Our sewer survey customers want a tethered crawler that drives a camera through the pipe, so nobody has to go down there. I expect we'd sell about 200 a year. It has to work in round pipes from 400 to 1200 mm, with the lens on the pipe's centre line up to 750 mm, and it must look square at the wall all the way round. We need an HD picture forwards and another backwards for reversing. It goes in through a 600 mm round manhole opening and gets turned in the chamber, so keep it under 850 mm long. Two people lift it: 32 kg at most.

Pipes are gritty and sometimes flooded, so IP68 at 10 m. It must climb and descend 30 degrees, and do 25 m/min on the flat in the bigger pipes. It will drop off steps: allow 400 N up through one wheel. Crews will lift the nose by whatever guards the front, so allow 100 N there. Our reel gives 48 V at up to 10 A on two cores, with the data on the same cores, and its socket screws into an M20 x 1.5 thread. If the crawler dies, the reel drags it out with up to 1.5 kN. Crews must be able to find it from the street with their 512 Hz receivers. Some will add a lidar at camera height, kept level: 1.25 kg, four M4 screws on 65 x 28 mm.

We're a milling and turning shop with two fitters. Aim for 9,000 euros each in parts and labour, and no more than 15,000 euros of tooling for the whole product.

# The design

**What the pipe and the slope ask for**

I size the drive at the mass limit with the lidar on, 33.25 kg. On 30 degrees the pull is 33.25 x 9.81 x 0.5 = 163 N. On a tyre of 115 mm radius, shared by two sides, that is 9.4 N m a side before tether drag. The other cases are 1 bar of water, 400 N on one wheel, 100 N at the nose guard and a 1.5 kN pull from behind.

**One wheel size cannot cover 400 to 1200 mm**

A 230 x 64 mm tyre at 174 mm from the middle plane gives ground clearance and grip, but its rounded section needs a pipe of at least 450 mm. A 136 mm wheel enters a 400 mm pipe, but with the lift I can fit it brings the lens to the centre line only up to about 710 mm.

So I stack them. Each axle carries a small wheel close to the hull, and a large one bolts on outside it with an adapter and four M6 screws. The crew takes the large wheels off for pipes under about 550 mm. In a round pipe the large tyre touches about 18 degrees off its middle at 1200 mm and 46 degrees off at 550 mm, so its section is round and its lugs run down the sides.

**Two motors, four driven wheels**

Steered axles need room to swing the wheels, so the crawler skid-steers. Four motors would fill most of the hull's floor and add two drives to the cost. Instead, one 24 V, 80 W gearmotor drives each side. At 126 mm long it does not fit across a 108 mm hull, so both lie lengthwise and turn the corner through bought bevel gears.

The ratio is 79 x 2 = 158. With 0.114 N m at the motor and 66 % efficiency that gives 11.9 N m, which I rate at 11.5 with a peak of 17. Above the slope's 9.4 N m, the rating leaves 2 x 2.1 / 0.115 = 37 N for tether and rolling drag, and the peak leaves 132 N.

A chain between the axles would need tensioning inside a sealed space. Nine equal spur gears do not, and an odd number turns both axles the same way. If one wheel takes all 17 N m, the tooth load is 17 / 0.02025 = 840 N, or about 160 MPa at the root, which suits hardened 42CrMo4. There is no brake or worm in this train, so a dead crawler can be dragged.

For the 400 N step, the axle bearings stand 34.5 mm apart. The outer one takes 400 x 135.5 / 34.5 = 1.57 kN, about half a 6003's static rating. The 15 mm axle sees about 130 MPa at the wheel's keyseat, so it is 420 stainless, which yields at about 345 MPa even when annealed, and can be hardened where the seal runs.

**Keeping the camera level while it rises**

A single arm would tilt the camera and lidar as it lifts, and a vertical mast would stand too tall when lowered. I use a parallelogram: a 266 mm arm with links ahead of it, working from 15 to 80 degrees. Its foot is behind the hull's middle, so the lowered head stays above the hoop that guards the nose and adds nothing to the length. On large wheels the lens stands 198 to 391 mm above the tyres' lowest point.

Counting the whole lift and carrier (estimated at 3.5 kg), the head (2 kg) and the lidar at the arm's end, the worst torque, with the arm laid level by a nose-down slope, is 6.75 x 9.81 x 0.266 = 17.6 N m. The lift is rated at 18 without help from its two gas struts. That is close for estimated masses, but the struts add at least 2 x 80 x 0.0227 = 3.6 N m. A 200:1 gearmotor and a 26:1 worm give 5200:1. At the 24 N m peak the worm pushes with 24 / 0.0196 = 1.2 kN, hence angular contact bearings. Its lead angle of 4.8 degrees holds the arm, backed by the gearhead.

**Seeing the whole wall**

A pan-and-tilt head on plain wires has to unwind. Here a fork rolls endlessly on a hollow spindle with a 12-way slip ring, and the camera swings 90 degrees either way inside it. Together they turn the lens square to the wall at any angle round the pipe.

Both joints use the same 16 mm gearmotor, with an 18-tooth pinion and a 50-tooth wheel. A slip clutch in each pinion lets go at 0.38 N m, which is 0.38 x 50 / 18, or about 1.05 N m at the axis, so a hand or a root turns the head without breaking teeth.

**Keeping 10 m of water out**

Hull, carrier with lamps, fork and camera are sealed housings. Most O-rings are squeezed by 23 %, and shafts run in twin-lip seals. The housings are charged with nitrogen to 0.5 bar, and pressure sensors report a leak. The lid's raised roof is 3.5 mm thick over a 63 mm span: 0.5 x 0.1 x (63 / 3.5)² = 16 MPa, low for 6061-T6.

**What 200 a year and 15,000 euros of tooling decide**

Cast housings would need a pattern or die each, and their seal faces and bores would still be machined. So the housings are milled from 6061-T6 and anodised, with inside corners that suit ordinary end mills. Pivot pins, spindle and trunnions are turned from 303, and spur gears are hobbed.

The main tools are for two families: the small tyres, moulded onto their hubs, and the rims, spun from 5052 with one shape for both halves. The bevel guard is printed in nylon powder. Arm rails, arm hubs and fork covers each serve either side, which saves set-ups. Motors, bearings, bevels, worm wheel, cameras, converter and slip ring are bought.

**Nose, tail and wiring**

The guard is an 8 mm stainless hoop. With 100 N near its tip, each leg sees 100 x 259 / 2 = 13 N m, or 258 MPa. Annealed 304 would bend, so it is ordered cold-drawn with a yield of at least 450 MPa.

A 10 mm stainless rear plate holds the tether socket, the tow eye and a 512 Hz sonde in a non-magnetic well outside the aluminium. The eye sits near the plate's upper two screws, and the nearer one takes about 750 N at 1.5 kN. It goes in before the socket and the well, because its ring sweeps over their places. Shims of up to 0.75 mm under its collar, half a turn of the thread, let it tighten with the ring flat.

A modem separates the data, and a 450 W converter makes 24 V. With all drives at peak, the 24 V side draws 13.3 A, or 320 W. Running down 30 degrees returns about 163 x 0.51 x 0.66 = 55 W, and a 10 ohm resistor in the nose burns 68 W. One 5 mm cable runs inside the arm to the carrier.

**Assembly and service**

Shafts and idler pins go into the hull first, then the motors on their bulkhead, the gears and side covers, and the electronics. The lift's base and drive are built on the lid and lowered on with it; arm and links follow. Head and carrier are plugged together in the open before their housings slide on. Hoop and wheels come last. The motors are screwed through the belly, so they lift out under the lid with the gear covers still on.

**Check against the brief**

- Pipes 400 to 1200 mm: met, with the wheel change. Lens on centre from about 360 to 860 mm: met. At 1200 mm it sits about 180 mm low.
- Manhole: met. Lowered, without lidar, the body is 413 x 256 mm, a diagonal of 486 for the 600 mm opening. Length: met, 761 mm of the 850 allowed.
- Mass: estimated at 25 kg, perhaps 28 with the foam-filled tyres. To be weighed.
- HD pictures: met, with 2.1 MP cameras front and rear. Square to the wall all round: partly met. The hoop's legs cross the view low down, and with the lift fully up the hull hides the pipe's floor. To see the floor, the arm must come down to 50 degrees or less, which puts the lens at least 111 + 266 x cos 50° = 282 mm ahead of the hull's middle, past the front tyres at 275. Any guard below the lens hides some wall, so a question to the buyer: may a thin strip behind each leg be seen only at a slant, looking ahead past the hoop?
- IP68 at 10 m: to be tested.
- 30 degrees: torque met; grip on wet pipe and tether drag to be tested. Nose down with lift and lidar up, it should tip at about 38 degrees, and sooner with the arm near 35 degrees, where head and lidar reach furthest forward on such a slope. That lowest angle has to be worked out from weighed masses before descents of 30 degrees are released; steep ones want a taut tether.
- Speed: met, 28 to 30 m/min against 25 on large wheels, depending on where the tyre touches; 18 on small ones.
- Wheel and nose loads: axle, outer bearing and hoop hold by calculation; the joints between them and the hull are to be tested.
- Supply and socket thread: met. The reel's 48 x 10 = 480 W covers the 320 W peak and the converter's losses, and the rear plate is tapped M20 x 1.5. Lidar: mount met, power and data missed. It stays parallel to the hull at every height, so it is level only where the pipe is, and it sits 57.5 mm above the lens axis. The carrier needs a sealed socket for power and data, and a network switch, because the modem's three ports are taken. The model has neither, and where they fit has to be worked out. Of the 3 A at 12 V that the 5 mm cable is fused for, lamps, roll motor and head leave 3 - 1.4 - 0.2 - 1 = 0.4 A, and whether that feeds the lidar has to be worked out. A question to the buyer: is parallel to the pipe, at that height, what these customers need?
- Recovery: to be tested. An M8 eye to DIN 580 is rated for lifting 140 kg, or 1.37 kN, so a 1.5 kN pull would eat into its safety factor. The eye is therefore an M10, rated for 230 kg or 2.26 kN. It stands 4 mm off the middle, where its ring clears the sonde's well by 2.8 mm and the tether socket by 12. Its shank is cut from 17 to 13 mm, because the hole for a full one would break through the hull's 8 mm wall and let water in. Location from the street: to be tested.
- Cost and tooling: not costed. Before release, parts and labour have to be totalled against 9,000 euros and the tools against 15,000, and the assembly hours checked against two fitters at 200 a year. Milled housings, two drive motors and shared parts serve them.
- Weak spots: the lift has no brake, so its hold under vibration needs a test. One M8 screw holds each hub on, and it needs fresh thread lock whenever a hub comes off.

design.py (build123d, millimetres) builds the pieces and their assembly, and ends with product, the parts list, where each made piece names the folder of its shop programs. Its other words: bodies: what moves as one, the first standing still; joins: how the copies of a body hold; joints: a tree, each at 0 in the pose drawn; loops: pins that close a linkage; couples: gears, screws, belts and cables; rolls: how it runs on the floor; cables: drawn only; order: each copy with the way it comes from, and how far; show: about six seconds of the product at work; along: threaded on before the wire is fixed; carries: the load of its use; yearly: how many are made in a year; spec: the ratings, loads, sizes and flows of such a product; drives: what moves each axis; tools: tool points with their payload; tolerances: datums, sizes and fits that matter, by piece. Part 1 of 4:

FILE: design.py
"""Tethered pipe inspection crawler: four driven wheels, a parallel lift, a lamp plate and a roll-and-swing camera head."""

import functools
from math import acos, atan, atan2, copysign, cos, degrees, hypot, pi, radians, sin, sqrt, tan

from build123d import *


SIDES = (1, -1)  # the robot's left, then its right; forward is -y
X, Y, Z = Vector(1, 0, 0), Vector(0, 1, 0), Vector(0, 0, 1)
LEAD_IN = 0.5
PITCH = {2: 0.4, 2.5: 0.45, 3: 0.5, 4: 0.7, 5: 0.8, 6: 1, 8: 1.25, 10: 1.5}
CLEARANCE = {2: 2.4, 2.5: 2.9, 3: 3.4, 4: 4.5, 5: 5.5, 6: 6.6, 8: 9, 10: 11}
SUNK_HEAD = 2.24  # ISO 10642 head, in diameters
GROOVE = {2: (2.7, 1.55), 1.5: (2.1, 1.15)}  # O-ring cord: width and depth of its groove
PRESS, TIGHT, SLIP, K5 = 0.03, 0.02, 0.03, 0.01
BEARING = {"6002": (15, 32, 9), "6003": (17, 35, 10), "6902": (15, 28, 7), "6802": (15, 24, 5), "7901": (12, 24, 6), "708": (8, 22, 7), "6804": (20, 32, 7), "6801": (12, 21, 5)}
SEAT = {name: round(outside - TIGHT, 2) for name, (_, outside, _) in BEARING.items()}  # for an outer ring that is pressed into aluminium
SEAT |= {name: BEARING[name][1] - TIGHT / 2 for name in ("708", "6801", "6802", "6804")}  # small and thin rings take half of that
JOURNAL = {name: bore - K5 for name, (bore, _, _) in BEARING.items()}  # g6, for an inner ring that slides on
SLIDING_SEAT = {name: round(outside + TIGHT, 2) for name, (_, outside, _) in BEARING.items()}  # H7, for a bearing that comes out on its shaft

# Wheels; x is measured outward from the robot's middle
TYRE_R, TYRE_W, TREAD, TREAD_PITCHES, TYRE_RIB = 115, 64, 4.5, 12, 2.5
LUGS = [(0, 0, [(1, 2.2), (4.5, 2.2), (11, 5.5), (11, 12.5), (1, 12.5)]),  # place round the tyre, tilt toward the wall, half outline
        (0, 58, [(1, -13.5), (11, -13.5), (10.5, -4.5), (5, 1.5), (4.6, 7.5), (7, 14.5), (1, 14.5)]),
        (180 / TREAD_PITCHES, 36, [(1, -13.5), (12, -13.5), (12, -7.5), (5, -3), (5, 0.5), (11.5, 6), (11, 14), (1, 14)])]
AXLE_Z, AXLE_Y, TYRE_X = TYRE_R, 160, 174
BEAD_SEAT, BEAD_STRETCH, BEAD_SQUEEZE = 110, 1.5, 1  # an ETRTO 110 bead seat; the rim stretches the tyre, and each flange is drawn into it
RIM_T, RIM_LIP, RIM_H, RIM_FLARE, RIM_BORE, RIM_BOLT_R = 2.5, 64.5, 32.5, 18, 36, 40
RIM_WELL = BEAD_SEAT / 2 - RIM_T
HUB_R, HUB_X0, HUB_X1, HUB_WAIST, HUB_FLANGE = 43, 80, 109, 39.5, 3
HUB_SPIGOT, HUB_END, HUB_BOLT_R, HUB_RECESS, HUB_NOSE = 30, 126, 25, 11, 8.5
HUB_STEP, HUB_NOTCH_D, HUB_NOTCH_R = 5, 14, 30
PEGS, PEG_D, PEG_DEPTH = 6, 8, 4  # the inner tyre's rubber fills these holes in the hub
INNER_R, INNER_BAND, INNER_RIBS, RIB_GAP, RIB_DEPTH = 68, 14, 24, 5, 3
ADAPTER_R, ADAPTER_L, FLUTE_R, FLUTE_AT = 37, TYRE_X - RIM_T - HUB_X1, 12, 42
AXLE_D, AXLE_END, KEY, KEY_DEPTH, WHEEL_KEY_X, WHEEL_KEY_L = 15, 121, 5, 2.3, 98, 16  # parallel keys to DIN 6885

# Hull; heights are measured from the axles
HULL_X, HULL_Y, SKIRT_Z, BELLY_Z, BELLY_X, DECK_Z, NOSE_Z, NOSE_Y = 54, 194, -29, -19, 40, 42, 52, -147
FACET = ((28, -HULL_Y, NOSE_Z), (HULL_X, -HULL_Y, 36), (HULL_X, -165, NOSE_Z))
BAY_X, BAY_Y0, BAY_Y1, TAIL_X, TAIL_Y, BAY_R = 36, -138, 141, 28, 186, 8.5
FLOOR_Z, SHELF_Z, SHELF_Y, STOP_X = -12.5, -8, 68, 11
GALLERY_X, GALLERY_R, COVER_T, BOSS_R, BOSS_X = 43, 23, 4.5, 23, 90
WHEEL_BEARING_X, SEAL_X, AXLE_SEAL, COLLAR, END_PLAY = 68, 81, (26, 7), 3, 0.2
MODULE, TEETH, GEAR_W, BACKLASH, GEAR_KEYWAY = 1.5, 27, 10, 0.14, (2.6, 0.5)  # the keyway's corners are round for the quench
GEAR_GAP, GEAR_X = MODULE * TEETH, (GALLERY_X - HULL_X) / 2
GEAR_Z = sqrt(GEAR_GAP**2 - (AXLE_Y - 3 * GEAR_GAP) ** 2)
TRAIN = [(-AXLE_Y, 0), *[(k * GEAR_GAP, GEAR_Z) for k in range(-3, 4)], (AXLE_Y, 0)]  # front axle to rear axle
DRIVEN, IDLERS = 5, (1, 2, 3, 4, 6, 7)
DRIVE_Y, DOWEL_D, DOWEL_X, IDLER_BORE, IDLER_SEAT = TRAIN[DRIVEN][0], 8, 37, 12, 8.1
IDLER_POSITION = 0.05  # the zone of each pin's hole in hull and cover, so that a cover goes over all six pins at once
IDLER_REAMED, IDLER_CORE, IDLER_VENT = 5.5, 7.8, 4.5  # each pin is shut in between the cover's seat and a flat-drilled shoulder in the hull
COVER_SCREWS = [*[(k * GEAR_GAP, 37) for k in (-1.5, 0.5, 2.5)], *[(s * y, z) for s in SIDES for y, z in ((177.5, 27.5), (149, 30))],
                *[(y, -22.5) for y in (-187, -124, -62, 0, 62, 124, 187)]]
JACK_THREADS = [(s * 140, -23) for s in SIDES]  # M5: two of the cover's screws push it off
LID_T, PAD_X, PAD_Y0, PAD_Z = 6, 35, -140, 58.5
LID_Z = DECK_Z + LID_T
LID_SCREWS = [(s * 48, y) for s in SIDES for y in (PAD_Y0, -2.5 * GEAR_GAP, -0.5 * GEAR_GAP, 1.5 * GEAR_GAP, 170)]  # clear of the lift's pivots, so that lid and lift come off as one
NOSE_PLATE, NOSE_PLATE_T, NOSE_SUNK, NOSE_PLATE_Z = (50, 44), 4, 2.5, 19
RESISTOR_Z, RESISTOR_D, RESISTOR_L, RESISTOR_SEAT, VENT_Z = 16, 16, 45, 45.3, 28.5
NOSE_SCREWS, WEDGE_X, WEDGE_HOLE = [(s * 19.8, t * 16) for s in SIDES for t in SIDES], 11.5, (-11, 0)
HATCH, HATCH_T, HATCH_Y, DRYER_D, DRYER_L = (45, 33), 3.5, -172.5, 18, 12
HATCH_SCREWS = [(s * 16.5, t * 10.5) for s in SIDES for t in SIDES]
REAR_T, SOCKET_Z, EYE_AT, EYE_SHANK = 10, 0, (4, 29), 13  # the eye's ring clears the sonde's well, and its shank is cut to end inside the hull's wall
SONDE_AT, SONDE_D, SONDE_L = (-24, 16), 14, 38  # its coil stands outside the aluminium, beside the tether's plug
WELL_D, WELL_L, WELL_BORE, WELL_DEPTH, WELL_FLANGE, WELL_RING = 18, 46, 14.25, 43, (24, 2), 16  # the sonde's well ends 9 short of the tow eye
REAR_SCREWS = [(s * 35, z) for s in SIDES for z in (-7, 33)]
CONVERTER_Y, MODEM_Y, MODEM_H = 102, 160, 9
CHOKE, CHOKE_FLANGE, CHOKE_LEAD = (16, 22, 11), (30, 25, 2), (-3, 9.5)  # it keeps the converter's capacitors and noise off the modem's carrier
CONVERTER_SCREWS, MODEM_SCREWS = [(s * 25.4, t * 24.15) for s in SIDES for t in SIDES], [(s * 12, s * 10) for s in SIDES]  # a half brick's holes are 50.8 x 48.3 apart

# Wheel motors
MOTOR_X, MOTOR_D, MOTOR_L, MOTOR_SHAFT, MOTOR_PILOT, MOTOR_PCD = 17.5, 32, 126, 8, 19, 26
BULKHEAD_Y, SADDLE_Y, BULKHEAD_T, SADDLE_T, BULKHEAD_Z, FLOOR_SCREW_X = 3, -85, 8, 26, 36, 31
PINION_TEETH, CROWN_TEETH, BEVEL_FACE, PINION_SHOULDER, PINION_BACK, PINION_BORE, CROWN_FRONT = 15, 30, 8, 24, 39, 14.5, 26
BULKHEAD_BACK = DRIVE_Y - PINION_SHOULDER
BULKHEAD_SCREWS, SADDLE_SCREWS = ([(s * FLOOR_SCREW_X, y) for y in rows for s in SIDES] for rows in ((0, 9.5), (0,)))  # a row at each edge of the bulkhead's foot: 1.6 kN a screw at peak torque
FLOOR_SCREWS = [(x, y + at) for screws, at in ((BULKHEAD_SCREWS, BULKHEAD_Y), (SADDLE_SCREWS, SADDLE_Y)) for x, y in screws]
GUARD_T, GUARD_TROUGH, GUARD_STEP, GUARD_TOP, GUARD_R, GUARD_SCREWS = 1.5, 21, (27.5, 27.5), 38, 24, [(0, 35), (0, 52)]
MOTOR_FLANGE, MOTOR_KEY, MOTOR_KEY_L, MOTOR_KEY_AT, MOTOR_KEYSEAT = 5, 3, 14, 9.5, 1.8
MOTOR_SCREWS = [(MOTOR_PCD / 2 * cos(radians(a)), MOTOR_PCD / 2 * sin(radians(a))) for a in range(45, 360, 90)]
DRIVE_SOCKETS = {"supply": (0, 53.6), "lift motor": (-17.2, 46), "lift sensor": (-25, 46), "sonde": (-9.8, 46), "trunk": (13.8, 46), "rear lamps": (25.5, 46), "modem": (17.7, 37),
                 "left": (14, -53.6), "right": (-17, -53.6), "resistor": (-1.5, -53.6)}
BOARD_SEAT, DRIVE_BOARD, DRIVE_BOARD_T, DRIVE_BOARD_Y, PLUG_L, SOCKET_PEG = 6, (60, 120), 2, -53, 9, 1.75
SADDLE_SEAT, BRIDGE_X, BRIDGE_Y, GAP_PAD, PAD_GAP = (26, 7), 15.5, -90, (46, 14, 1.2), 1  # the wheels' bridges give their heat to the saddle through a pad
DRIVE_BOARD_SCREWS = [(s * x, y - DRIVE_BOARD_Y) for s in SIDES for x, y in ((MOTOR_X, BULKHEAD_Y), (SADDLE_SEAT[0], SADDLE_Y + SADDLE_SEAT[1]))]

# Hoop
BRACKET_T, HOOP_D, HOOP_Z, HOOP_ROOT, FITTING_L, FITTING_BORE, HOOP_THREAD = 6, 8, 4.5, 44, 16, 11, 5
FITTING_NECK = (12, 3.5, 9)  # its diameter and ends
BRACKET_SCREWS = [(s * x, z) for s in SIDES for x, z in ((41, 25), (26, -10))]
HOOP_Y = -HULL_Y - BRACKET_T - FITTING_L + FITTING_BORE
HOOP_HALF = [(HOOP_ROOT, 0), (HOOP_ROOT, -25), (69, -49), (69, -233)]
HOOP_PATH, HOOP_BEND = [*[(-x, y) for x, y in HOOP_HALF], (0, -280), *HOOP_HALF[::-1]], 16

# Lift; pivots are (y, z) in the hull
ARM_L, ARM_ANGLE, LIFT_RANGE, RAIL_SLOPE = 266, 50, (15, 80), 4
ARM_FOOT, LINK_FOOT = (86, 63), (22, 62)
ARM_REACH = (-ARM_L * cos(radians(ARM_ANGLE)), ARM_L * sin(radians(ARM_ANGLE)))
ARM_HEAD, LINK_HEAD = [(y + ARM_REACH[0], z + ARM_REACH[1]) for y, z in (ARM_FOOT, LINK_FOOT)]
BASE_X, BASE_Y0, BASE_Y1, BASE_Z, LUG_X, LUG_R = 40, 31, HULL_Y, 88, 34.5, 8  # the front wall leaves room for a ring spanner on the pins' nuts
RAIL_X, RAIL_T, RAIL_W, RAIL_EYE, LINK_W, LINK_L = 41, 5, 16, 13, 14, 210
THRUST_T = RAIL_X - BASE_X - END_PLAY  # the washers between base and rails stay free when the shaft's screws are tight
PIN_D, BUSH_D, BUSH_PRESS, PIN_HEAD, PIN_X, SQUARE, SQUARE_R = 8, 10, 0.06, (15, 8), 46.2, 12, 3
PIN_SOCKET, LINK_PIN_SUNK, PIN_HOLE, PIN_SHANK, PIN_THREAD, PIN_RELIEF = (6.06, 4.5), 4, 6.1, 20, 11, 1.6
SLEEVE_L, SLEEVE_FLANGE = 4.5, (12, 1.6)  # the strut's journal
PIN_SHOULDER = PIN_X - BASE_X
LINK_SHOULDER = PIN_SHOULDER + LINK_PIN_SUNK
CLAMP_X, CLAMP_T, CLAMP_SLIT, CLAMP_EAR, CLAMP_ARM, PINCH_AT = RAIL_X + RAIL_T, 9, 3.4, (16, 12), (5, 25), 11.5  # the arm's hubs; places are (behind the shaft, above it)
CLAMP_DOWELS, CLAMP_SCREW = [(-9, 21), (1, 21)], (-4, 16)
SHAFT_END, SHAFT_TRACK, SHAFT_CORNERS = CLAMP_X + CLAMP_T - END_PLAY, 14.96, 14.5  # the lift shaft; its squares stand on a corner
LINK_SCREWS, LINK_HEAD_FROM, LINK_EYE = (184, 202), 172, (ARM_L * cos(radians(RAIL_SLOPE)), ARM_L * sin(radians(RAIL_SLOPE)))
WEB_FROM, WEB_TO, WEB_T, ARM_COVER_T, DUCT_IN, DUCT_OUT = -183, -52, 7, 1.5, -28, -82  # along the rails, from the arm's head
DUCT_DEPTH, TRUNK_D, GLAND_D, GLAND_L = 5.6, 5, 16, 17  # the trunk's plugs pass through the glands' M16 x 1.5 threads
WEB_SCREWS = [WEB_FROM + 12, (WEB_FROM + WEB_TO) / 2, WEB_TO - 12]
ARM_COVER_SCREWS = [(u, s * 36.5) for s in SIDES for u in (WEB_FROM + 5, (WEB_FROM + DUCT_OUT) / 2)] + [(DUCT_OUT - 6, s * 9) for s in SIDES]
STRUT_X, STRUT_ROD, STRUT_TUBE, STRUT_EYE, STRUT_SHOWN, STRUT_CAP = LUG_X - SLEEVE_L / 2, 4, 12, 4, 70, 18
STRUT_COLLAR = (9, 14, 20)  # its diameter and ends
STRUT_L = hypot(ARM_HEAD[0] - LINK_FOOT[0], ARM_HEAD[1] - LINK_FOOT[1])
VALVE_Z, FEED_AT, REAR_CAMERA_Z, REAR_LAMP_X = 73.5, (-11, 160), 66, 17
BASE_SCREWS = [(s * 31, y) for s in SIDES for y in (58, 130)]
WHEEL_TEETH, WHEEL_W, WORM_D, WORM_L, LIFT_BEARING_X, WHEEL_POCKET = 26, 12, 18, 24, 28, 17
HOB_OVERSIZE, WORM_BACKLASH = 4, 0.35  # a hob of larger radius than the worm crowns the wheel's flanks
WORM_ANGLE = degrees(atan(MODULE / sqrt(WORM_D**2 - MODULE**2)))
WORM_LEAD = pi * MODULE / cos(radians(WORM_ANGLE))
WORM_ROOT, WORM_FLOOR = WORM_D / 2 - 1.25 * MODULE, WORM_LEAD / 2 - 2.5 * MODULE * tan(radians(20))  # the thread's root, and its gap there
WORM_DROP = (WORM_D + WHEEL_TEETH * WORM_LEAD / pi) / 2
WORM_Z, WORM_COLLAR, WORM_Y0, WORM_Y1, WORM_BOX_X, WORM_PLATE_T = ARM_FOOT[1] - WORM_DROP, 16.5, -26.5, 24.5, 24.5, 5
WORM_BOX_SCREWS = [(s * 20.5, t * 17.5) for s in SIDES for t in SIDES]
WORM_PLATE_SCREWS = [(s * 14.5, t * 9) for s in SIDES for t in SIDES]
LIFT_MOTOR, LIFT_MOTOR_SCREWS = [(26, 35), (22, 33)], [(s * 8.5, 0) for s in SIDES]  # diameter and length of gearhead and motor
WHEEL_HUB, WHEEL_SET, SENSOR_X, SENSOR_T, SENSOR_EAR = 14.5, 10.3, 7, 7, 28

# Carrier; its origin is on the roll axis, where the lamp housing meets it
CARRIER_EAR = (80, 49)
CARRIER_AT = (ARM_HEAD[0] - CARRIER_EAR[0], ARM_HEAD[1] - CARRIER_EAR[1])
CARRIER_PIVOT = (LINK_HEAD[0] - CARRIER_AT[0], LINK_HEAD[1] - CARRIER_AT[1])
CARRIER_L, CARRIER_DEPTH, CARRIER_TOP, CARRIER_BOTTOM, CARRIER_FEED_Z = 67, 61, 57.5, -28, 41
CARRIER_ROOM = (25, -22.5, 50)  # half its width, its bottom and top
CARRIER_SCREWS, CARRIER_FLANGE = [(s * 33, z) for s in SIDES for z in (-6, 27)], 27
PAYLOAD_SCREWS = [(s * 32.5, y) for s in SIDES for y in (30, 58)]  # M4 for a lidar or thermal camera
LAMP_T, GASKET_T, GASKET_GAP, LAMP_COVER_T, GLASS_T, LAMP_DEPTH, NECK_R, NECK_L = 15, 1, 0.8, 5, 2.5, 11, 28, 34
BIG_LAMP, SMALL_LAMP, LAMP_WAY = (67.5, 5.6, 30), (50, 36.5, 24), (20, 41)  # x, z, window
LAMP_LEDGE, LEAD_WAY, GASKET_LAND = 0.8, 6.5, 4
LAMP_SCREWS = [(s * x, z) for s in SIDES for x, z in ((35.7, 52), (71, 30.5), (78.3, -16.2), (43.6, -0.6))]
FINE_MODULE, HEAD_PINION, HEAD_WHEEL, HEAD_IDLER, FINE_W, FINE_BACKLASH = 0.8, 18, 50, 42, 4, 0.08
CLUTCH_D, CLUTCH_FLANGE, CLUTCH_SEAT, CLUTCH_FLATS, CLUTCH_WASHER_T = 12, 1.4, 8, 6.4, 1
CLUTCH_NECK, CLUTCH_THREAD, CLUTCH_END, CLUTCH_PITCH = 4.5, 5.4, 8.8, 0.5  # heights above the flange
DISC_BORE, DISC_T, DISC_FREE, DISC_FITTED = 6.2, 0.5, 0.85, 0.66  # a disc spring to DIN 2093, which then presses with 250 N
ROLL_MOTOR_Z, ROLL_GEAR_Y, ROLL_PLATE_Y, ROLL_PLATE_T = FINE_MODULE * (HEAD_PINION + HEAD_WHEEL) / 2, 1.5, 13, 3
ROLL_POSTS, POST_D, POST_SUNK, SLIP_RING_SCREWS = [(s * 19, 19) for s in SIDES], 7, 2, [(s * 9.5, 0) for s in SIDES]
SMALL_MOTOR_D, SMALL_MOTOR_L, SMALL_SHAFT, SMALL_PILOT, SMALL_SCREWS = 16, 48, 4, 7, [(s * 6, 0) for s in SIDES]
SPINDLE_D, SPINDLE_BORE, SPINDLE_FLANGE, SPINDLE_FLAT, SPINDLE_TAIL, ROLL_BEARING_Y = 20, 9, 4, 9, 12, -21
SPINDLE_SCREWS = [(17 * cos(radians(a)), 17 * sin(radians(a))) for a in range(45, 360, 90)]
JOINT_BOARD, JOINT_BOARD_T, JOINT_BOARD_SCREWS, BOARD_BOSS, STANDOFF_L = (40, 34), 1.6, [(s * 16.5, 0) for s in SIDES], 2, 40
JOINT_SOCKETS = {"in": (-9.5, 12.5), "motor": (11.5, 12.5), "bus": (-11, -12.5), "power": (-1, -12.5), "lamps": (11.5, -12.5)}

# Head; its origin is where the swing axis crosses the roll axis
SWING_Y, FORK_BACK, FORK_THROAT, FORK_TIP, FORK_X, FORK_GAP, FORK_Z, FORK_CROWN = -117, 78, 45.5, -53, 41, 32, 36.5, 43.5
SPINDLE_Y = SWING_Y + FORK_BACK
FORK_COVER_T, FORK_COVER_TIP, FORK_COVER_KNEE, FORK_COVER_DEPTH, GRIP_Y = 8.5, -36, -21, 6.5, -44
FORK_SCREWS = [(y, s * 31.5) for s in SIDES for y in (70, 21, -16)]
SWING_SPAN, SWING_SLANT, PLUG_AT, WIRE_Z, STOP_R, SWING_RANGE, SMALL_DOWEL = 59.2, 18, (56, 16), -4, 15, 90, 4
SWING_MOTOR = (SWING_SPAN * cos(radians(SWING_SLANT)), SWING_SPAN * sin(radians(SWING_SLANT)))
IDLER_REACH, IDLER_BACK = (FINE_MODULE * (HEAD_IDLER + teeth) / 2 for teeth in (HEAD_WHEEL, HEAD_PINION))
IDLER_ANGLE = SWING_SLANT - degrees(acos((IDLER_REACH**2 + SWING_SPAN**2 - IDLER_BACK**2) / (2 * IDLER_REACH * SWING_SPAN)))
SWING_IDLER = (IDLER_REACH * cos(radians(IDLER_ANGLE)), IDLER_REACH * sin(radians(IDLER_ANGLE)))
SWING_GEAR_X, MOTOR_WALL, TRUNNION_BORE, TRUNNION_L = 43, 3, 9, 8  # the camera's plugs pass through the bore
PINION_OUT, SWING_PLAY = SWING_GEAR_X - FORK_X + MOTOR_WALL, 0.1  # from a head motor's face to its pinion; the camera's end play
ROLL_MOTOR_Y = ROLL_GEAR_Y + FINE_W + PINION_OUT
TRUNNIONS = {1: ("6802", 13, 21), -1: ("6801", 10, 19)}  # on each side: bearing, spigot and the seal's outside
TRUNNION_GROOVE = (0.8, -5.2, -3.8)  # depth and ends of the groove for an O-ring of 1 mm cord
FORK_BOARD, FORK_BOARD_Y, FORK_BOARD_SCREWS, FORK_SOCKET = (16, 42), 30, [(0, s * 17.5) for s in SIDES], 4
FORK_LEADS = {"bus": -9, "power": 0.5, "motor": 9.5}
CAMERA_X, CAMERA_Z, CAMERA_R, FACE_Y, JOINT_Y, FACE_Z, FACE_NOSE = 31, 35.5, 44.5, -47.5, -16, 38, 45.8
ROOM_X, ROOM_Z, ROOM_Y0, ROOM_Y1, CAMERA_FLANGE, CAMERA_VALVE = 22, 28, -32, 31, 8, (-14, -2)
BOARD_ROOM_Z, BOARD_ROOM_Y = 17, 38.5  # the leads arch over the board here
CAMERA_SCREWS = [(s * 26, t * 29.5) for s in SIDES for t in SIDES]
LEDS, LED_D, LED_DEPTH = [(s * 18.75, t * 26.75) for s in SIDES for t in SIDES], 12, 10
LASER_Z, LASER_WAY, LASER_BORE, INSERT_D, INSERT_L, INSERT_PINS = 32.7, 27.4, 6.05, 14, 8, 4.25
WINDOW_D, WINDOW_T, WINDOW_SEAT, BEZEL_T, BEZEL_R, LENS_R = 42, 3, 3.1, 3, 24.3, 19.75
BEZEL_SCREWS = [(s * 23.8, t * 12.7) for s in SIDES for t in SIDES]
ZOOM, CRADLE_T, CRADLE_FOOT = (34, 51, 40), 2.5, 4
ZOOM_BACK = ROOM_Y0 + 0.5 + ZOOM[1]
CRADLE_SCREWS, ZOOM_SCREWS = [(s * 9, -25) for s in SIDES], [(0, y) for y in (-14, 4)]
ZOOM_BOSSES = [(b, a) for a, b in JOINT_BOARD_SCREWS]  # the camera's board stands upright on the zoom block's back


# ---------------------------------------------------------------- sketches and holes that many pieces share

def side_plane(x):
    return Plane.YZ.offset(x)


def front_plane(y):
    return Plane.XZ.offset(-y)


def top_plane(z):
    return Plane.XY.offset(z)


def on_side(way, x, points):
    """Places on a face across x, at (y, z); their z points out of the metal."""
    return [Plane((x, a, b), x_dir=Y, z_dir=X * way).location for a, b in points]


def on_end(way, y, points):
    return [Plane((a, y, b), x_dir=X, z_dir=Y * way).location for a, b in points]


def on_top(way, z, points):
    return [Plane((a, b, z), x_dir=X, z_dir=Z * way).location for a, b in points]


def shifted(points, a=0, b=0):
    return [(u + a, v + b) for u, v in points]


def polar(radius, count, start=0):
    return [(radius * cos(radians(start + k * 360 / count)), radius * sin(radians(start + k * 360 / count))) for k in range(count)]


def mirrored(half):
    """An outline from its right half."""
    return [*half, *[(-p[0], *p[1:]) for p in half[::-1] if p[0]]]


def outline(*corners):
    """A face from corners (a, b) or (a, b, radius)."""
    points, ends, edges = [Vector(*c[:2]) for c in corners], [], []
    for k, (p, corner) in enumerate(zip(points, corners)):
        back, on = (points[k - 1] - p).normalized(), (points[(k + 1) % len(points)] - p).normalized()
        radius, half = corner[2] if len(corner) > 2 else 0, acos(max(-1, back.dot(on))) / 2
        reach = radius / tan(half)
        ends.append((p + back * reach, p + (back + on).normalized() * (radius / sin(half) - radius) if radius else None, p + on * reach))
    for k, (start, middle, end) in enumerate(ends):
        if (start - ends[k - 1][2]).length > 1e-6:
            edges.append(Edge.make_line(ends[k - 1][2], start))
        if middle is not None:
            edges.append(Edge.make_three_point_arc(start, middle, end))
    face = Face(Wire(edges))
    return face if face.normal_at().Z > 0 else -face


def rounded_box(a0, a1, b0, b1, radius):
    return outline((a0, b0, radius), (a1, b0, radius), (a1, b1, radius), (a0, b1, radius))


def grown(face, amount):
    wider = Face(face.outer_wire().offset_2d(amount))
    return wider if wider.normal_at().Z > 0 else -wider


def blended(sketch, radius):
    """The sketch's face with its sharp corners rounded."""
    face = sketch.face()
    tangents = lambda v: [e.tangent_at(0 if (e @ 0 - Vector(v)).length < 1e-5 else 1) for e in face.edges() if min((e @ t - Vector(v)).length for t in (0, 1)) < 1e-5]
    return face.fillet_2d(radius, [v for v in face.vertices() if len(t := tangents(v)) == 2 and abs(t[0].dot(t[1])) < 0.9999])


def seal_groove(opening, cord, land=1.2):
    """The groove of an O-ring round an opening."""
    return Face(grown(opening, land + GROOVE[cord][0]).outer_wire(), [grown(opening, land).outer_wire()])


def seal_cord(opening, cord, land=1.2):
    """That O-ring, lying in a groove under z = 0."""
    path = grown(opening, land + GROOVE[cord][0] / 2).outer_wire().moved(Pos(0, 0, -GROOVE[cord][1] / 2))
    with BuildPart() as ring:
        with BuildSketch(Plane(path @ 0, z_dir=path % 0)):
            Circle(cord / 2)
        sweep(path=path)
    return ring.part


@functools.cache
def turned(*profile):
    """A solid of revolution about z from corners (r, z) or (r, z, radius)."""
    with BuildPart() as body:
        with BuildSketch(Plane.XZ):
            add(outline(*profile))
        revolve(axis=Axis.Z)
    return body.part


def tube(bore, outside, z0, z1, edge=0.0):
    r, s = bore / 2, outside / 2
    if not edge:
        return turned((r, z0), (s, z0), (s, z1), (r, z1))
    return turned((r + edge, z0), (s - edge, z0), (s, z0 + edge), (s, z1 - edge), (s - edge, z1), (r + edge, z1), (r, z1 - edge), (r, z0 + edge))


def cut(tool, places):
    with Locations(*places):
        add(tool, mode=Mode.SUBTRACT)


def holes(places, d, depth):
    cut(tube(0, d, -depth, 0), places)


def seats(places, d, depth, lead=LEAD_IN):
    """Bores with a lead-in."""
    cut(turned((0, 0), (d / 2 + lead, 0), (d / 2, -lead), (d / 2, -depth), (0, -depth)), places)


def sunk_holes(places, d, depth):
    head, r = SUNK_HEAD * d / 2, CLEARANCE[d] / 2
    cut(turned((0, 0), (head, 0), (r, r - head), (r, -depth), (0, -depth)), places)


def thread_depth(d, grip, pitch=None):
    return round(grip + 1.6 * (pitch or PITCH[d]), 1)


def tapped_holes(places, d, grip, pitch=None):
    """Blind threads for screws that go in by grip, with the drilled hole under them."""
    pitch = pitch or PITCH[d]
    depth, core = thread_depth(d, grip, pitch), round((d - pitch) / 2, 3)
    end = round(depth + 1.7 * pitch, 1)
    cut(turned((0, 0), (d / 2, 0), (d / 2, -depth), (core, -depth), (core, -end), (0, -end - core * tan(radians(20)))), places)


def reamed_holes(places, d, depth):
    """Blind dowel holes, with the drilled hole under them."""
    core = round(d - 0.2, 1) / 2
    cut(turned((0, 0), (d / 2 + 0.3, 0), (d / 2, -0.3), (d / 2, -depth), (core, -depth), (core, -depth - 0.6), (0, -depth - 0.6 - core * tan(radians(20)))), places)


def round_groove(places, bore, cord):
    """The groove of a round O-ring of that bore."""
    width, depth = GROOVE[cord]
    cut(tube(bore + cord - width, bore + cord + width, -depth, 0), places)


def keyseat(x_axis, length, width, shaft, depth):
    """The seat of a parallel key, on the shaft's +x side."""
    with BuildPart() as seat:
        with BuildSketch(side_plane(shaft / 2 - depth)):
            with Locations((0, x_axis)):
                SlotOverall(length, width - TIGHT, rotation=90)
        extrude(amount=depth + 3)
    return seat.part


def keyway(bore, width, depth, corner=0):
    return outline((0, -width / 2), (bore / 2 + depth, -width / 2, corner), (bore / 2 + depth, width / 2, corner), (0, width / 2))


def flank(module, teeth, backlash, radius=None):
    """Half a tooth as (radius, angle from its middle): involute at 20 degrees, with the hob's root fillet."""
    pitch = radius or module * teeth / 2
    base, root, tip = pitch * cos(radians(20)), pitch - 1.25 * module, pitch + module
    roll = lambda r: tan(acos(min(1, base / r))) - acos(min(1, base / r))
    angle = lambda r: pi / 2 / teeth - backlash / 2 / pitch + roll(pitch) - roll(r)
    low = root + 0.4 * module
    foot = [(root, min(angle(low) + 0.3 * module / root, 0.97 * pi / teeth)), (root + 0.12 * module, angle(low) + 0.11 * module / root)]
    return foot + [(r, angle(r)) for r in (low + (tip - low) * k / 4 for k in range(5))]


def gear_face(module, teeth, backlash, radius=None):
    """A spur gear's outline, with a tooth on +x."""
    half, edges = flank(module, teeth, backlash, radius), []
    at = lambda r, a: Vector(r * cos(a), r * sin(a))
    for k in range(teeth):
        middle, step = 2 * pi * k / teeth, 2 * pi / teeth
        up, down = [at(r, middle - a) for r, a in half], [at(r, middle + a) for r, a in half[::-1]]
        edges += [Edge.make_three_point_arc(*up[:3]), Edge.make_spline(up[2:]), Edge.make_three_point_arc(up[-1], at(half[-1][0], middle), down[0]),
                  Edge.make_spline(down[:-2]), Edge.make_three_point_arc(*down[-3:]),
                  Edge.make_three_point_arc(down[-1], at(half[0][0], middle + step / 2), at(half[0][0], middle + step - half[0][1]))]
    return Face(Wire(edges))


def meshing(phase, teeth, other_teeth, centre, other_centre):
    """The angle of a tooth on the gear that meshes with a gear whose tooth stands at phase."""
    line = degrees(atan2(other_centre[1] - centre[1], other_centre[0] - centre[0]))
    return line + 180 + 180 / other_teeth - (phase - line) * teeth / other_teeth


# ---------------------------------------------------------------- hull

@functools.cache
def gallery():
    with BuildSketch() as room:
        with Locations(*TRAIN):
            Circle(GALLERY_R)
    return blended(room.sketch, 8)


def bay():
    return outline(*mirrored([(BAY_X, BAY_Y0, BAY_R), (BAY_X, BAY_Y1 - 3, BAY_R), (TAIL_X, BAY_Y1 + 4, BAY_R), (TAIL_X, TAIL_Y, BAY_R)]))


def floor_well():
    """The deep part of the bay. A tongue of the shelf is the bulkhead's stop, and so sets the bevels' mesh."""
    return outline(*mirrored([(BAY_X, BAY_Y0, BAY_R), (BAY_X, SHELF_Y, BAY_R), (STOP_X, SHELF_Y, BAY_R), (STOP_X, BULKHEAD_BACK, 2)]))


def make_hull():
    axles, wall = [TRAIN[0], TRAIN[-1]], GALLERY_X - BAY_X
    with BuildPart() as hull:
        with BuildSketch(Plane.YZ):
            add(outline((-HULL_Y, SKIRT_Z), (HULL_Y, SKIRT_Z), (HULL_Y, DECK_Z), (NOSE_Y, DECK_Z), (NOSE_Y, NOSE_Z), (-HULL_Y, NOSE_Z)))
        extrude(amount=HULL_X, both=True)
        with BuildSketch(Plane.XZ):  # the belly is arched between two skirts
            add(outline(*mirrored([(BELLY_X + 5, SKIRT_Z), (BELLY_X, SKIRT_Z + 5), (BELLY_X, BELLY_Z)])))
        extrude(amount=HULL_Y, both=True, mode=Mode.SUBTRACT)
        for s in SIDES:
            a, b, c = (Vector(s * x, y, z) for x, y, z in FACET)
            split(bisect_by=Plane(a, z_dir=(b - a).cross(c - a) * s), keep=Keep.BOTTOM)
        with BuildSketch(top_plane(DECK_Z)):  # motor and electronics bay
            add(bay())
        extrude(amount=SHELF_Z - DECK_Z, mode=Mode.SUBTRACT)
        with BuildSketch(top_plane(SHELF_Z)):
            add(floor_well())
        extrude(amount=FLOOR_Z - SHELF_Z, mode=Mode.SUBTRACT)
        with BuildSketch(top_plane(DECK_Z)):
            add(seal_groove(bay(), 2))
        extrude(amount=-GROOVE[2][1], mode=Mode.SUBTRACT)
        tapped_holes(on_top(1, DECK_Z, LID_SCREWS), 5, 8)
        tapped_holes(on_top(1, SHELF_Z, shifted(CONVERTER_SCREWS, b=CONVERTER_Y) + shifted(MODEM_SCREWS, b=MODEM_Y) + GUARD_SCREWS), 3, 5)
        holes(on_top(-1, BELLY_Z, FLOOR_SCREWS), CLEARANCE[5], FLOOR_Z - BELLY_Z)
        for s in SIDES:  # gear galleries
            with BuildSketch(side_plane(s * HULL_X)):
                add(gallery())
            extrude(amount=s * (GALLERY_X - HULL_X), mode=Mode.SUBTRACT)
            seats(on_side(s, s * GALLERY_X, axles), SLIDING_SEAT["6002"], BEARING["6002"][2])
            holes(on_side(s, s * GALLERY_X, axles), 24, BEARING["6002"][2] + 1.5)
            seats(on_side(s, s * GALLERY_X, [TRAIN[DRIVEN]]), SEAT["6902"], wall)
            pins = on_side(s, s * GALLERY_X, [TRAIN[k] for k in IDLERS])
            seats(pins, DOWEL_D - TIGHT, IDLER_REAMED)
            holes(pins, IDLER_CORE, GALLERY_X - DOWEL_X)
            holes(pins, IDLER_VENT, wall)
            tapped_holes(on_side(s, s * HULL_X, COVER_SCREWS), 5, 7.5)
        with BuildSketch(front_plane(-HULL_Y)):
            with Locations((0, NOSE_PLATE_Z)):
                RectangleRounded(NOSE_PLATE[0] + 0.4, NOSE_PLATE[1] + 0.4, 5.2)
        extrude(amount=-NOSE_SUNK, mode=Mode.SUBTRACT)
        resistor, vent, middle = (on_end(-1, NOSE_SUNK - HULL_Y, [(0, z)]) for z in (RESISTOR_Z, VENT_Z, NOSE_PLATE_Z))  # the nose takes the brake resistor's heat
        seats(resistor, RESISTOR_D, RESISTOR_SEAT)
        holes(resistor, 8, HULL_Y + BAY_Y0)
        holes(vent, 4.5, HULL_Y + BAY_Y0)
        round_groove(middle, 28, 2)
        tapped_holes(on_end(-1, NOSE_SUNK - HULL_Y, shifted(NOSE_SCREWS, b=NOSE_PLATE_Z)), 4, 6)
        tapped_holes(on_end(-1, -HULL_Y, BRACKET_SCREWS), 5, 8)
        with BuildSketch(top_plane(NOSE_Z)):
            with Locations((0, HATCH_Y)):
                RectangleRounded(HATCH[0] + 0.4, HATCH[1] + 0.4, 5.2)
        extrude(amount=-HATCH_T, mode=Mode.SUBTRACT)
        dryer = on_top(1, NOSE_Z - HATCH_T, [(0, HATCH_Y)])
        seats(dryer, DRYER_D, DRYER_L)
        holes(dryer, 4.5, NOSE_Z - HATCH_T - VENT_Z)
        round_groove(dryer, 22, 2)
        tapped_holes(on_top(1, NOSE_Z - HATCH_T, shifted(HATCH_SCREWS, b=HATCH_Y)), 4, 6.5)
        socket = on_end(1, HULL_Y, [(0, SOCKET_Z)])
        seats(socket, 21, HULL_Y - TAIL_Y)
        round_groove(socket, 26, 2)
        holes(on_end(1, HULL_Y, [SONDE_AT]), 7, 14)
        round_groove(on_end(1, HULL_Y, [SONDE_AT]), WELL_RING, 2)
        tapped_holes(on_end(1, HULL_Y, REAR_SCREWS), 5, 10)
        holes(on_end(1, HULL_Y, [EYE_AT]), CLEARANCE[10], EYE_SHANK - REAR_T + 1)
    return hull.part


def make_left_gear_cover():
    axles, drive = [TRAIN[0], TRAIN[-1]], [TRAIN[DRIVEN]]
    boss, small_boss = BOSS_X - HULL_X, COLLAR + BEARING["6902"][2] + 4
    shoulder = WHEEL_BEARING_X + BEARING["6003"][2] + END_PLAY - HULL_X
    with BuildPart() as cover:
        with BuildSketch(Plane.YZ):
            add(outline(*mirrored([(HULL_Y - 0.5, SKIRT_Z, 6), (HULL_Y - 0.5, 30, 8), (165, DECK_Z, 20)])))
        extrude(amount=COVER_T)
        chamfer(cover.faces().sort_by(Axis.X)[-1].edges(), 0.6)
        with Locations(*on_side(1, 0, axles)):
            add(turned((0, 0), (BOSS_R, 0), (BOSS_R, boss - 1.5), (BOSS_R - 1.5, boss), (0, boss)))
        with Locations(*on_side(1, 0, drive)):
            add(turned((0, 0), (18, 0), (18, small_boss - 1.5), (16.5, small_boss), (0, small_boss)))
        with BuildSketch(Plane.YZ):
            add(seal_groove(gallery(), 2))
        extrude(amount=GROOVE[2][1], mode=Mode.SUBTRACT)
        seats(on_side(-1, 0, axles), SLIDING_SEAT["6003"], shoulder)
        holes(on_side(-1, 0, axles), 29, shoulder + 0.8)
        holes(on_side(-1, 0, axles), 22, boss)
        seats(on_side(1, boss, axles), AXLE_SEAL[0], BOSS_X - SEAL_X)
        seats(on_side(-1, 0, drive), SLIDING_SEAT["6902"], COLLAR + BEARING["6902"][2] + END_PLAY)
        holes(on_side(-1, 0, drive), 22, small_boss - 3)
        seats(on_side(-1, 0, [TRAIN[k] for k in IDLERS]), IDLER_SEAT, 3.2)
        holes(on_side(-1, 0, JACK_THREADS), 5, COVER_T)
        holes(on_side(-1, 0, COVER_SCREWS), CLEARANCE[5], COVER_T)
    return cover.part


def make_right_gear_cover():
    with BuildPart() as cover:
        mirror(make_left_gear_cover(), Plane.YZ)
    return cover.part


def base_footprint():
    return rounded_box(-BASE_X + 6, BASE_X - 6, BASE_Y0 + 6, BASE_Y1 - 6, 5)


def make_lid():
    top = PAD_Z - DECK_Z
    with BuildPart() as lid:
        with BuildSketch():
            add(rounded_box(-HULL_X, HULL_X, NOSE_Y + 0.3, HULL_Y, 2))
        extrude(amount=LID_T)
        with BuildSketch(top_plane(LID_T)):  # the raised middle runs back between the link pins
            add(outline(*mirrored([(PAD_X, PAD_Y0, 3), (PAD_X, 9, 3), (12, 9, 7), (12, BASE_Y0 - 0.5, 3)])))
        extrude(amount=top - LID_T)
        chamfer(lid.faces().sort_by(Axis.Z)[-1].edges(), 0.8)
        with BuildSketch():  # room for the drive board's parts and the supply's plug
            add(outline(*mirrored([(PAD_X - 3.5, PAD_Y0 + 4, BAY_R), (PAD_X - 3.5, 5, BAY_R), (8.5, 5, 3), (8.5, BASE_Y0 - 4, 5.5)])))
        extrude(amount=top - 3.5, mode=Mode.SUBTRACT)
        with BuildSketch():  # the leads cross the board's rear edge here
            add(rounded_box(-PAD_X + 3.5, PAD_X - 3.5, -20, BASE_Y0 + 1, BAY_R))
        extrude(amount=LID_T / 2, mode=Mode.SUBTRACT)
        with BuildSketch():  # the worm unit hangs through here
            add(rounded_box(-WORM_BOX_X - 0.5, WORM_BOX_X + 0.5, ARM_FOOT[0] + WORM_Y0 - 4, BASE_Y1 - 9, 7))
        extrude(amount=LID_T, mode=Mode.SUBTRACT)
        with BuildSketch(top_plane(LID_T)):
            add(seal_groove(base_footprint(), 2))
        extrude(amount=-GROOVE[2][1], mode=Mode.SUBTRACT)
        holes(on_top(1, LID_T, LID_SCREWS + BASE_SCREWS), CLEARANCE[5], LID_T)
    return lid.part


def make_nose_plate():
    """Its origin is in the middle of its back."""
    with BuildPart() as plate:
        with BuildSketch(Plane.XZ):
            RectangleRounded(*NOSE_PLATE, 5)
        extrude(amount=NOSE_PLATE_T)
        with BuildSketch(Plane.YZ):  # the wedge fends off roots and offset joints
            add(outline((-NOSE_PLATE_T, 21), (-NOSE_PLATE_T - 2, 21, 1), (-27, -10, 1), (-27, -13, 1), (-NOSE_PLATE_T, -13)))
        extrude(amount=WEDGE_X, both=True)
        holes(on_side(1, WEDGE_X, [WEDGE_HOLE]), CLEARANCE[4], 2 * WEDGE_X)
        sunk_holes(on_end(-1, -NOSE_PLATE_T, NOSE_SCREWS), 4, NOSE_PLATE_T)
    return plate.part


def make_hatch():
    with BuildPart() as hatch:
        with BuildSketch():
            RectangleRounded(*HATCH, 5)
        extrude(amount=HATCH_T)
        sunk_holes(on_top(1, HATCH_T, HATCH_SCREWS), 4, HATCH_T)
    return hatch.part


def make_rear_plate():
    """Seals bear on both its faces, which are milled to Ra 0.8."""
    with BuildPart() as plate:
        with BuildSketch():
            add(rounded_box(-43, 43, BELLY_Z + 1, DECK_Z - 0.5, 8))
        extrude(amount=REAR_T)
        holes(on_top(1, REAR_T, REAR_SCREWS), CLEARANCE[5], REAR_T)
        holes(on_top(1, REAR_T, [(0, SOCKET_Z)]), 20, REAR_T)  # M20 x 1.5
        holes(on_top(1, REAR_T, [EYE_AT]), 10, REAR_T)  # M10
        holes(on_top(1, REAR_T, [SONDE_AT]), WELL_FLANGE[0] + 0.5, WELL_FLANGE[1])
        seats(on_top(1, REAR_T - WELL_FLANGE[1], [SONDE_AT]), WELL_D, REAR_T)
    return plate.part


def make_sonde_well():
    """A closed thimble, whose flange the rear plate holds on its O-ring. It bears 2 kN at its tip, and its non-magnetic wall lets 512 Hz through."""
    r, bore, (flange, t) = (WELL_D - 0.1) / 2, WELL_BORE / 2, WELL_FLANGE
    with BuildPart() as well:
        add(turned((bore + LEAD_IN, 0), (flange / 2, 0), (flange / 2, t), (r, t), (r, WELL_L - 2), (r - 2, WELL_L), (0, WELL_L), (0, WELL_DEPTH), (bore, WELL_DEPTH), (bore, LEAD_IN)))
    return well.part


def cross_wall(front, back, seat, gap, screws):
    """What bulkhead and saddle share; the origin is between the motors' axes. Each is screwed down through the hull's floor, so that the motors lift out under the lid."""
    half, top, places = BAY_X - 0.1, BULKHEAD_Z - GEAR_Z, [(s * seat[0], seat[1]) for s in SIDES]
    with BuildPart() as wall:
        with BuildSketch(front_plane(front)):
            add(rounded_box(-half, half, FLOOR_Z - GEAR_Z, top - gap, 1))
        extrude(amount=front - back)
        with BuildSketch(top_plane(top)):  # seats hold the board's tracks clear of the metal
            with Locations(*places):
                Circle(BOARD_SEAT / 2)
        extrude(amount=-gap)
        tapped_holes(on_top(1, top, places), 3, 4.4)
        tapped_holes(on_top(-1, FLOOR_Z - GEAR_Z, screws), 5, 7.5)
    return wall.part

def make_bulkhead():
    """It holds the motors in front, and behind them a bearing on each pinion's hub, which keeps the teeth's load off the gearhead."""
    front, back = -BULKHEAD_T / 2, BULKHEAD_BACK - BULKHEAD_Y
    with BuildPart() as wall:
        add(cross_wall(front, back, (MOTOR_X, 0), 1.6, BULKHEAD_SCREWS))
        for s in SIDES:
            axis, screws = (s * MOTOR_X, 0), shifted(MOTOR_SCREWS, s * MOTOR_X)
            seats(on_end(-1, front, [axis]), MOTOR_PILOT, MOTOR_FLANGE)
            seats(on_end(1, back, [axis]), SLIDING_SEAT["6002"], BEARING["6002"][2])
            with BuildSketch(front_plane(back)):  # room for the screws' heads
                with Locations(axis):
                    Circle(11.5)
                for screw in screws:
                    SlotCenterPoint(axis, screw, 5.7)
            extrude(amount=back - front - MOTOR_FLANGE, mode=Mode.SUBTRACT)
            holes(on_end(-1, front, screws), CLEARANCE[3], MOTOR_FLANGE)
    return wall.part


def make_saddle():
    """It steadies the motors, and leads the bridges' heat to the hull's floor."""
    with BuildPart() as wall:
        add(cross_wall(-SADDLE_T / 2, SADDLE_T / 2, SADDLE_SEAT, PAD_GAP, SADDLE_SCREWS))
        seats(on_end(1, SADDLE_T / 2, [(s * MOTOR_X, 0) for s in SIDES]), MOTOR_D + 0.3, SADDLE_T)
    return wall.part


def make_bevel_guard():
    """It shuts both bevel pairs in with their grease; the leads run through the trough between the crown gears."""
    front, half, wall, (step_y, step_z) = BULKHEAD_BACK + 0.3, BAY_X - 0.3, GUARD_TROUGH + GUARD_T, GUARD_STEP
    hood = lambda t: outline((front, SHELF_Z), (SHELF_Y - t, SHELF_Z), (SHELF_Y - t, GUARD_TOP - t, GUARD_R - t), (front, GUARD_TOP - t))
    with BuildPart() as guard:
        with BuildSketch(Plane.YZ):
            add(hood(0))
        extrude(amount=half, both=True)
        with BuildSketch(Plane.YZ):  # trough
            add(outline((front, step_z), (step_y, step_z, 2), (step_y, SHELF_Z + 3, 2), (SHELF_Y, SHELF_Z + 3), (SHELF_Y, GUARD_TOP), (front, GUARD_TOP)))
        extrude(amount=GUARD_TROUGH, both=True, mode=Mode.SUBTRACT)
        with BuildSketch(Plane.YZ):  # pinions
            add(rounded_box(front, step_y - GUARD_T, SHELF_Z, step_z - GUARD_T, 0))
        extrude(amount=wall, both=True, mode=Mode.SUBTRACT)
        for s in SIDES:  # crown gears
            with BuildSketch(side_plane(s * wall)):
                add(hood(GUARD_T))
            extrude(amount=s * (half - wall), mode=Mode.SUBTRACT)
        with BuildSketch(Plane.YZ):  # the worm unit comes down into this notch
            add(rounded_box(ARM_FOOT[0] + WORM_Y0 - 0.5, SHELF_Y, WORM_Z - 20, GUARD_TOP, 0))
        extrude(amount=WORM_BOX_X + 0.5, both=True, mode=Mode.SUBTRACT)
        holes(on_top(1, SHELF_Z + 3, GUARD_SCREWS), CLEARANCE[3], 3)
    return guard.part


def circuit_board(size, thickness, screws, hole):
    with BuildPart() as board:
        with BuildSketch():
            RectangleRounded(*size, 3)
            with Locations(*screws):
                Circle(hole / 2, mode=Mode.SUBTRACT)
        extrude(amount=thickness)
    return board.part


def make_drive_board():
    sockets = [DRIVE_SOCKETS[name] for name in ("supply", "left", "right", "resistor")]
    with BuildPart() as board:
        add(circuit_board(DRIVE_BOARD, DRIVE_BOARD_T, DRIVE_BOARD_SCREWS, 3.2))
        holes(on_top(1, DRIVE_BOARD_T, [(x, y + copysign(SOCKET_PEG, y)) for x, y in sockets]), 3, DRIVE_BOARD_T)  # the Micro-Fit sockets' pegs
    return board.part


def make_joint_board():
    return circuit_board(JOINT_BOARD, JOINT_BOARD_T, JOINT_BOARD_SCREWS, 2.7)


def make_fork_board():
    return circuit_board(FORK_BOARD, JOINT_BOARD_T, FORK_BOARD_SCREWS, 2.2)


# ---------------------------------------------------------------- wheel drive; shafts have their origin on the hull's side face

def spur_gear(bore, end_play):
    hub = HULL_X - GALLERY_X - end_play
    with BuildPart() as gear:
        with BuildSketch():
            add(gear_face(MODULE, TEETH, BACKLASH))
        extrude(amount=GEAR_W / 2, both=True)
        Cylinder(10, hub)
        for s in SIDES:
            seats(on_top(s, s * hub / 2, [(0, 0)]), bore, hub)
    return gear.part


def make_axle_gear():
    with BuildPart() as gear:
        add(spur_gear(AXLE_D, 0.2))
        with BuildSketch():
            add(keyway(AXLE_D, KEY, *GEAR_KEYWAY))
        extrude(amount=GEAR_W, both=True, mode=Mode.SUBTRACT)
    return gear.part


def make_idler_gear():
    return spur_gear(IDLER_BORE, 0.4)


def make_axle():
    """It steps down from the outer bearing, so that the ring passes over the seal's track without touching it."""
    r, s, track = (AXLE_D + K5) / 2, (BEARING["6003"][0] + K5) / 2, AXLE_D / 2
    start, seat, end = GALLERY_X - BEARING["6002"][2] - HULL_X, WHEEL_BEARING_X - HULL_X, AXLE_END - HULL_X
    step = seat + BEARING["6003"][2] + 1
    with BuildPart() as axle:
        add(turned((0, start), (r - LEAD_IN, start), (r, start + LEAD_IN), (r, 0), (10, 0), (10, seat), (s, seat), (s, step - 1), (track, step), (track, end - 1), (track - 1, end), (0, end)))
        add(keyseat(GEAR_X, GEAR_W + KEY, KEY, AXLE_D, 3), mode=Mode.SUBTRACT)
        add(keyseat(WHEEL_KEY_X - HULL_X, WHEEL_KEY_L, KEY, AXLE_D, 3), mode=Mode.SUBTRACT)
        tapped_holes(on_top(1, end, [(0, 0)]), 8, 11)
    return axle.part


def make_drive_shaft():
    """The crown gear sits on a square. The shaft slides through its inner bearing, and the outer one is pressed on."""
    r, s, stub, end = (AXLE_D - K5) / 2, (AXLE_D + K5) / 2, 5.5, COLLAR + BEARING["6902"][2]
    shoulder, clip = BAY_X - HULL_X, CROWN_FRONT - HULL_X
    with BuildPart() as shaft:
        add(turned((0, clip - 3), (stub - LEAD_IN, clip - 3), (stub, clip - 2.5), (stub, clip - 1.15), (4.5, clip - 1.15), (4.5, shoulder), (r - 0.2, shoulder),
                   (r, shoulder + LEAD_IN), (r, 0), (s + 2, 0), (s + 2, COLLAR), (s, COLLAR), (s, end - LEAD_IN), (s - LEAD_IN, end), (0, end)))
        with BuildSketch(top_plane(clip)):
            RectangleRounded(SQUARE - SLIP, SQUARE - SLIP, SQUARE_R)
        extrude(amount=shoulder - clip)
        add(keyseat(GEAR_X, GEAR_W + KEY, KEY, AXLE_D, 3), mode=Mode.SUBTRACT)
    return shaft.part


def bevel_gear(teeth, mate, front, back, hub):
    """A straight bevel gear; the origin is its cone's apex and its back is at z = back."""
    cone, length = atan2(teeth, mate), MODULE * hypot(teeth, mate) / 2
    virtual, toe = length * tan(cone), 1 - BEVEL_FACE / length
    spot = lambda out, k=1: (k * (length * sin(cone) + out * cos(cone)), k * (length * cos(cone) - out * sin(cone)))
    rim, inner = spot(-2.2 * MODULE), spot(-1.6 * MODULE, toe)
    half = flank(MODULE, teeth / cos(cone), 0.2)
    half = [half[0], *half[2:], (virtual + 1.5 * MODULE, half[-1][1] * 0.5)]
    gap = [(r * cos(w) - virtual, r * sin(w)) for r, w in [(r, pi * cos(cone) / teeth - a) for r, a in half]]
    gap = gap + [(out, -across) for out, across in gap[::-1]]
    sections = [Wire.make_polygon([(spot(out, k)[0], k * across, spot(out, k)[1]) for out, across in gap]) for k in (toe - 0.05, 1.05)]
    with BuildPart() as gear:
        add(turned((0, front), (inner[0], front), spot(MODULE, toe), spot(MODULE), rim, (hub / 2, rim[1]), (hub / 2, back), (0, back)))
        with PolarLocations(0, teeth, 180 / teeth):
            add(Solid.make_loft(sections, ruled=True), mode=Mode.SUBTRACT)
    return gear.part


def make_crown_gear():
    back = BAY_X - MOTOR_X
    with BuildPart() as gear:
        add(bevel_gear(CROWN_TEETH, PINION_TEETH, CROWN_FRONT - MOTOR_X, back, 19))
        with BuildSketch():
            RectangleRounded(SQUARE, SQUARE, SQUARE_R)
        extrude(amount=back, mode=Mode.SUBTRACT)
    return gear.part


def make_bevel_pinion():
    """Bore and keyway end in the hub, so that the teeth stand on solid steel."""
    with BuildPart() as gear:
        add(bevel_gear(PINION_TEETH, CROWN_TEETH, 16, PINION_BACK, BEARING["6002"][0] + K5))
        seats(on_top(1, PINION_BACK, [(0, 0)]), MOTOR_SHAFT, PINION_BORE, 0.3)
        with BuildSketch(top_plane(PINION_BACK)):
            add(keyway(MOTOR_SHAFT, MOTOR_KEY, 1.4, 0.15))
        extrude(amount=-PINION_BORE, mode=Mode.SUBTRACT)
    return gear.part


# ---------------------------------------------------------------- wheels

def pegs():
    """The drilled holes in the hub's waist, as a shape and its places."""
    r, middle = PEG_D / 2, (HUB_X1 - HUB_X0) / 2
    return turned((0, 0), (r, 0), (r, -PEG_DEPTH), (0, -PEG_DEPTH - r * tan(radians(31)))), [Plane((x, y, middle), z_dir=(x, y, 0)).location for x, y in polar(HUB_WAIST, PEGS)]


def make_hub():
    """Its nose enters the seal's bore, and keeps grit from the lips."""
    w, end = HUB_X1 - HUB_X0, HUB_END - HUB_X0
    spigot, bore, nose = HUB_SPIGOT / 2 - SLIP / 2, AXLE_D / 2 + SLIP / 2, AXLE_SEAL[0] / 2 - 0.5
    with BuildPart() as hub:
        add(turned((bore + LEAD_IN, HUB_NOSE), (nose, HUB_NOSE), (nose, HUB_RECESS), (29, HUB_RECESS), (29, HUB_STEP), (32.5, HUB_STEP), (32.5, 1), (33.5, 0), (HUB_R, 0), (HUB_R, HUB_FLANGE),
                   (HUB_WAIST, HUB_FLANGE), (HUB_WAIST, w - HUB_FLANGE), (HUB_R, w - HUB_FLANGE), (HUB_R, w), (spigot, w), (spigot, end - 1), (spigot - 1, end),
                   (CLEARANCE[8] / 2, end), (CLEARANCE[8] / 2, AXLE_END - HUB_X0), (bore, AXLE_END - HUB_X0), (bore, HUB_NOSE + LEAD_IN)))
        with BuildSketch():  # keyway
            add(outline((0, -KEY / 2), (AXLE_D / 2 + 3.6, -KEY / 2, 2.1), (AXLE_D / 2 + 3.6, KEY / 2, 2.1), (0, KEY / 2)))
        extrude(amount=WHEEL_KEY_X + WHEEL_KEY_L / 2 - HUB_X0 + 0.5, mode=Mode.SUBTRACT)
        holes(on_top(-1, 0, polar(HUB_NOTCH_R, 2, 90)), HUB_NOTCH_D, HUB_STEP)
        tapped_holes(on_top(1, w, polar(HUB_BOLT_R, 4, 45)), 6, 12.5)
        cut(*pegs())
    return hub.part


def make_inner_tyre():
    w = HUB_X1 - HUB_X0
    with BuildPart() as groove:
        with BuildSketch(Plane.XZ):
            add(outline((INNER_R - RIB_DEPTH, -1), (INNER_R + 2, -1), (INNER_R + 2, w + 1), (HUB_R + 2.5, w + 1), (HUB_R + 2.5, w - 2.5), (INNER_R - RIB_DEPTH, INNER_BAND - 1.7)))
        extrude(amount=RIB_GAP / 2, both=True)
    with BuildPart() as tyre:
        add(turned((HUB_R, 0), (INNER_R, 0), (INNER_R, INNER_BAND), (HUB_R + 1.5, w), (HUB_R, w), (HUB_R, w - HUB_FLANGE),
                   (HUB_WAIST, w - HUB_FLANGE), (HUB_WAIST, HUB_FLANGE), (HUB_R, HUB_FLANGE)))
        with PolarLocations(0, INNER_RIBS):
            add(groove.part, mode=Mode.SUBTRACT)
        peg, places = pegs()
        with Locations(*places):
            add(peg)
    return tyre.part


def make_adapter():
    bore, spigot, end = HUB_SPIGOT / 2, RIM_BORE / 2 - 0.15, ADAPTER_L + 2 * RIM_T - 0.5
    with BuildPart() as adapter:
        add(turned((bore + 1, 0), (ADAPTER_R - 1, 0), (ADAPTER_R, 1), (ADAPTER_R, ADAPTER_L - 1), (ADAPTER_R - 1, ADAPTER_L), (spigot, ADAPTER_L), (spigot, end - LEAD_IN),
                   (spigot - LEAD_IN, end), (bore, end), (bore, 1)))
        holes(on_top(1, ADAPTER_L, polar(FLUTE_AT, 4)), 2 * FLUTE_R, ADAPTER_L)  # room for the rim's nuts
        holes(on_top(1, ADAPTER_L, polar(HUB_BOLT_R, 4, 45)), CLEARANCE[6], ADAPTER_L)
    return adapter.part


def rim_line(offset):
    """The rim's section from the web to the lip, offset from its hollow side toward the tyre."""
    flare = radians(RIM_FLARE)
    knee = RIM_H - (RIM_LIP - RIM_WELL) * tan(flare)
    return [(RIM_WELL + offset, RIM_T - offset, 5 + offset), (RIM_WELL + offset, knee + offset * (tan(flare) - 1 / cos(flare)), 6 - offset),
            (RIM_LIP + offset * sin(flare), RIM_H - offset * cos(flare))]


def make_rim():
    with BuildPart() as rim:
        add(turned((RIM_BORE / 2, RIM_T), *rim_line(0), *rim_line(RIM_T)[::-1], (RIM_BORE / 2, 0)))
        holes(on_top(1, RIM_T, polar(HUB_BOLT_R, 4, 45) + polar(RIM_BOLT_R, 4)), CLEARANCE[6], RIM_T)
    return rim.part
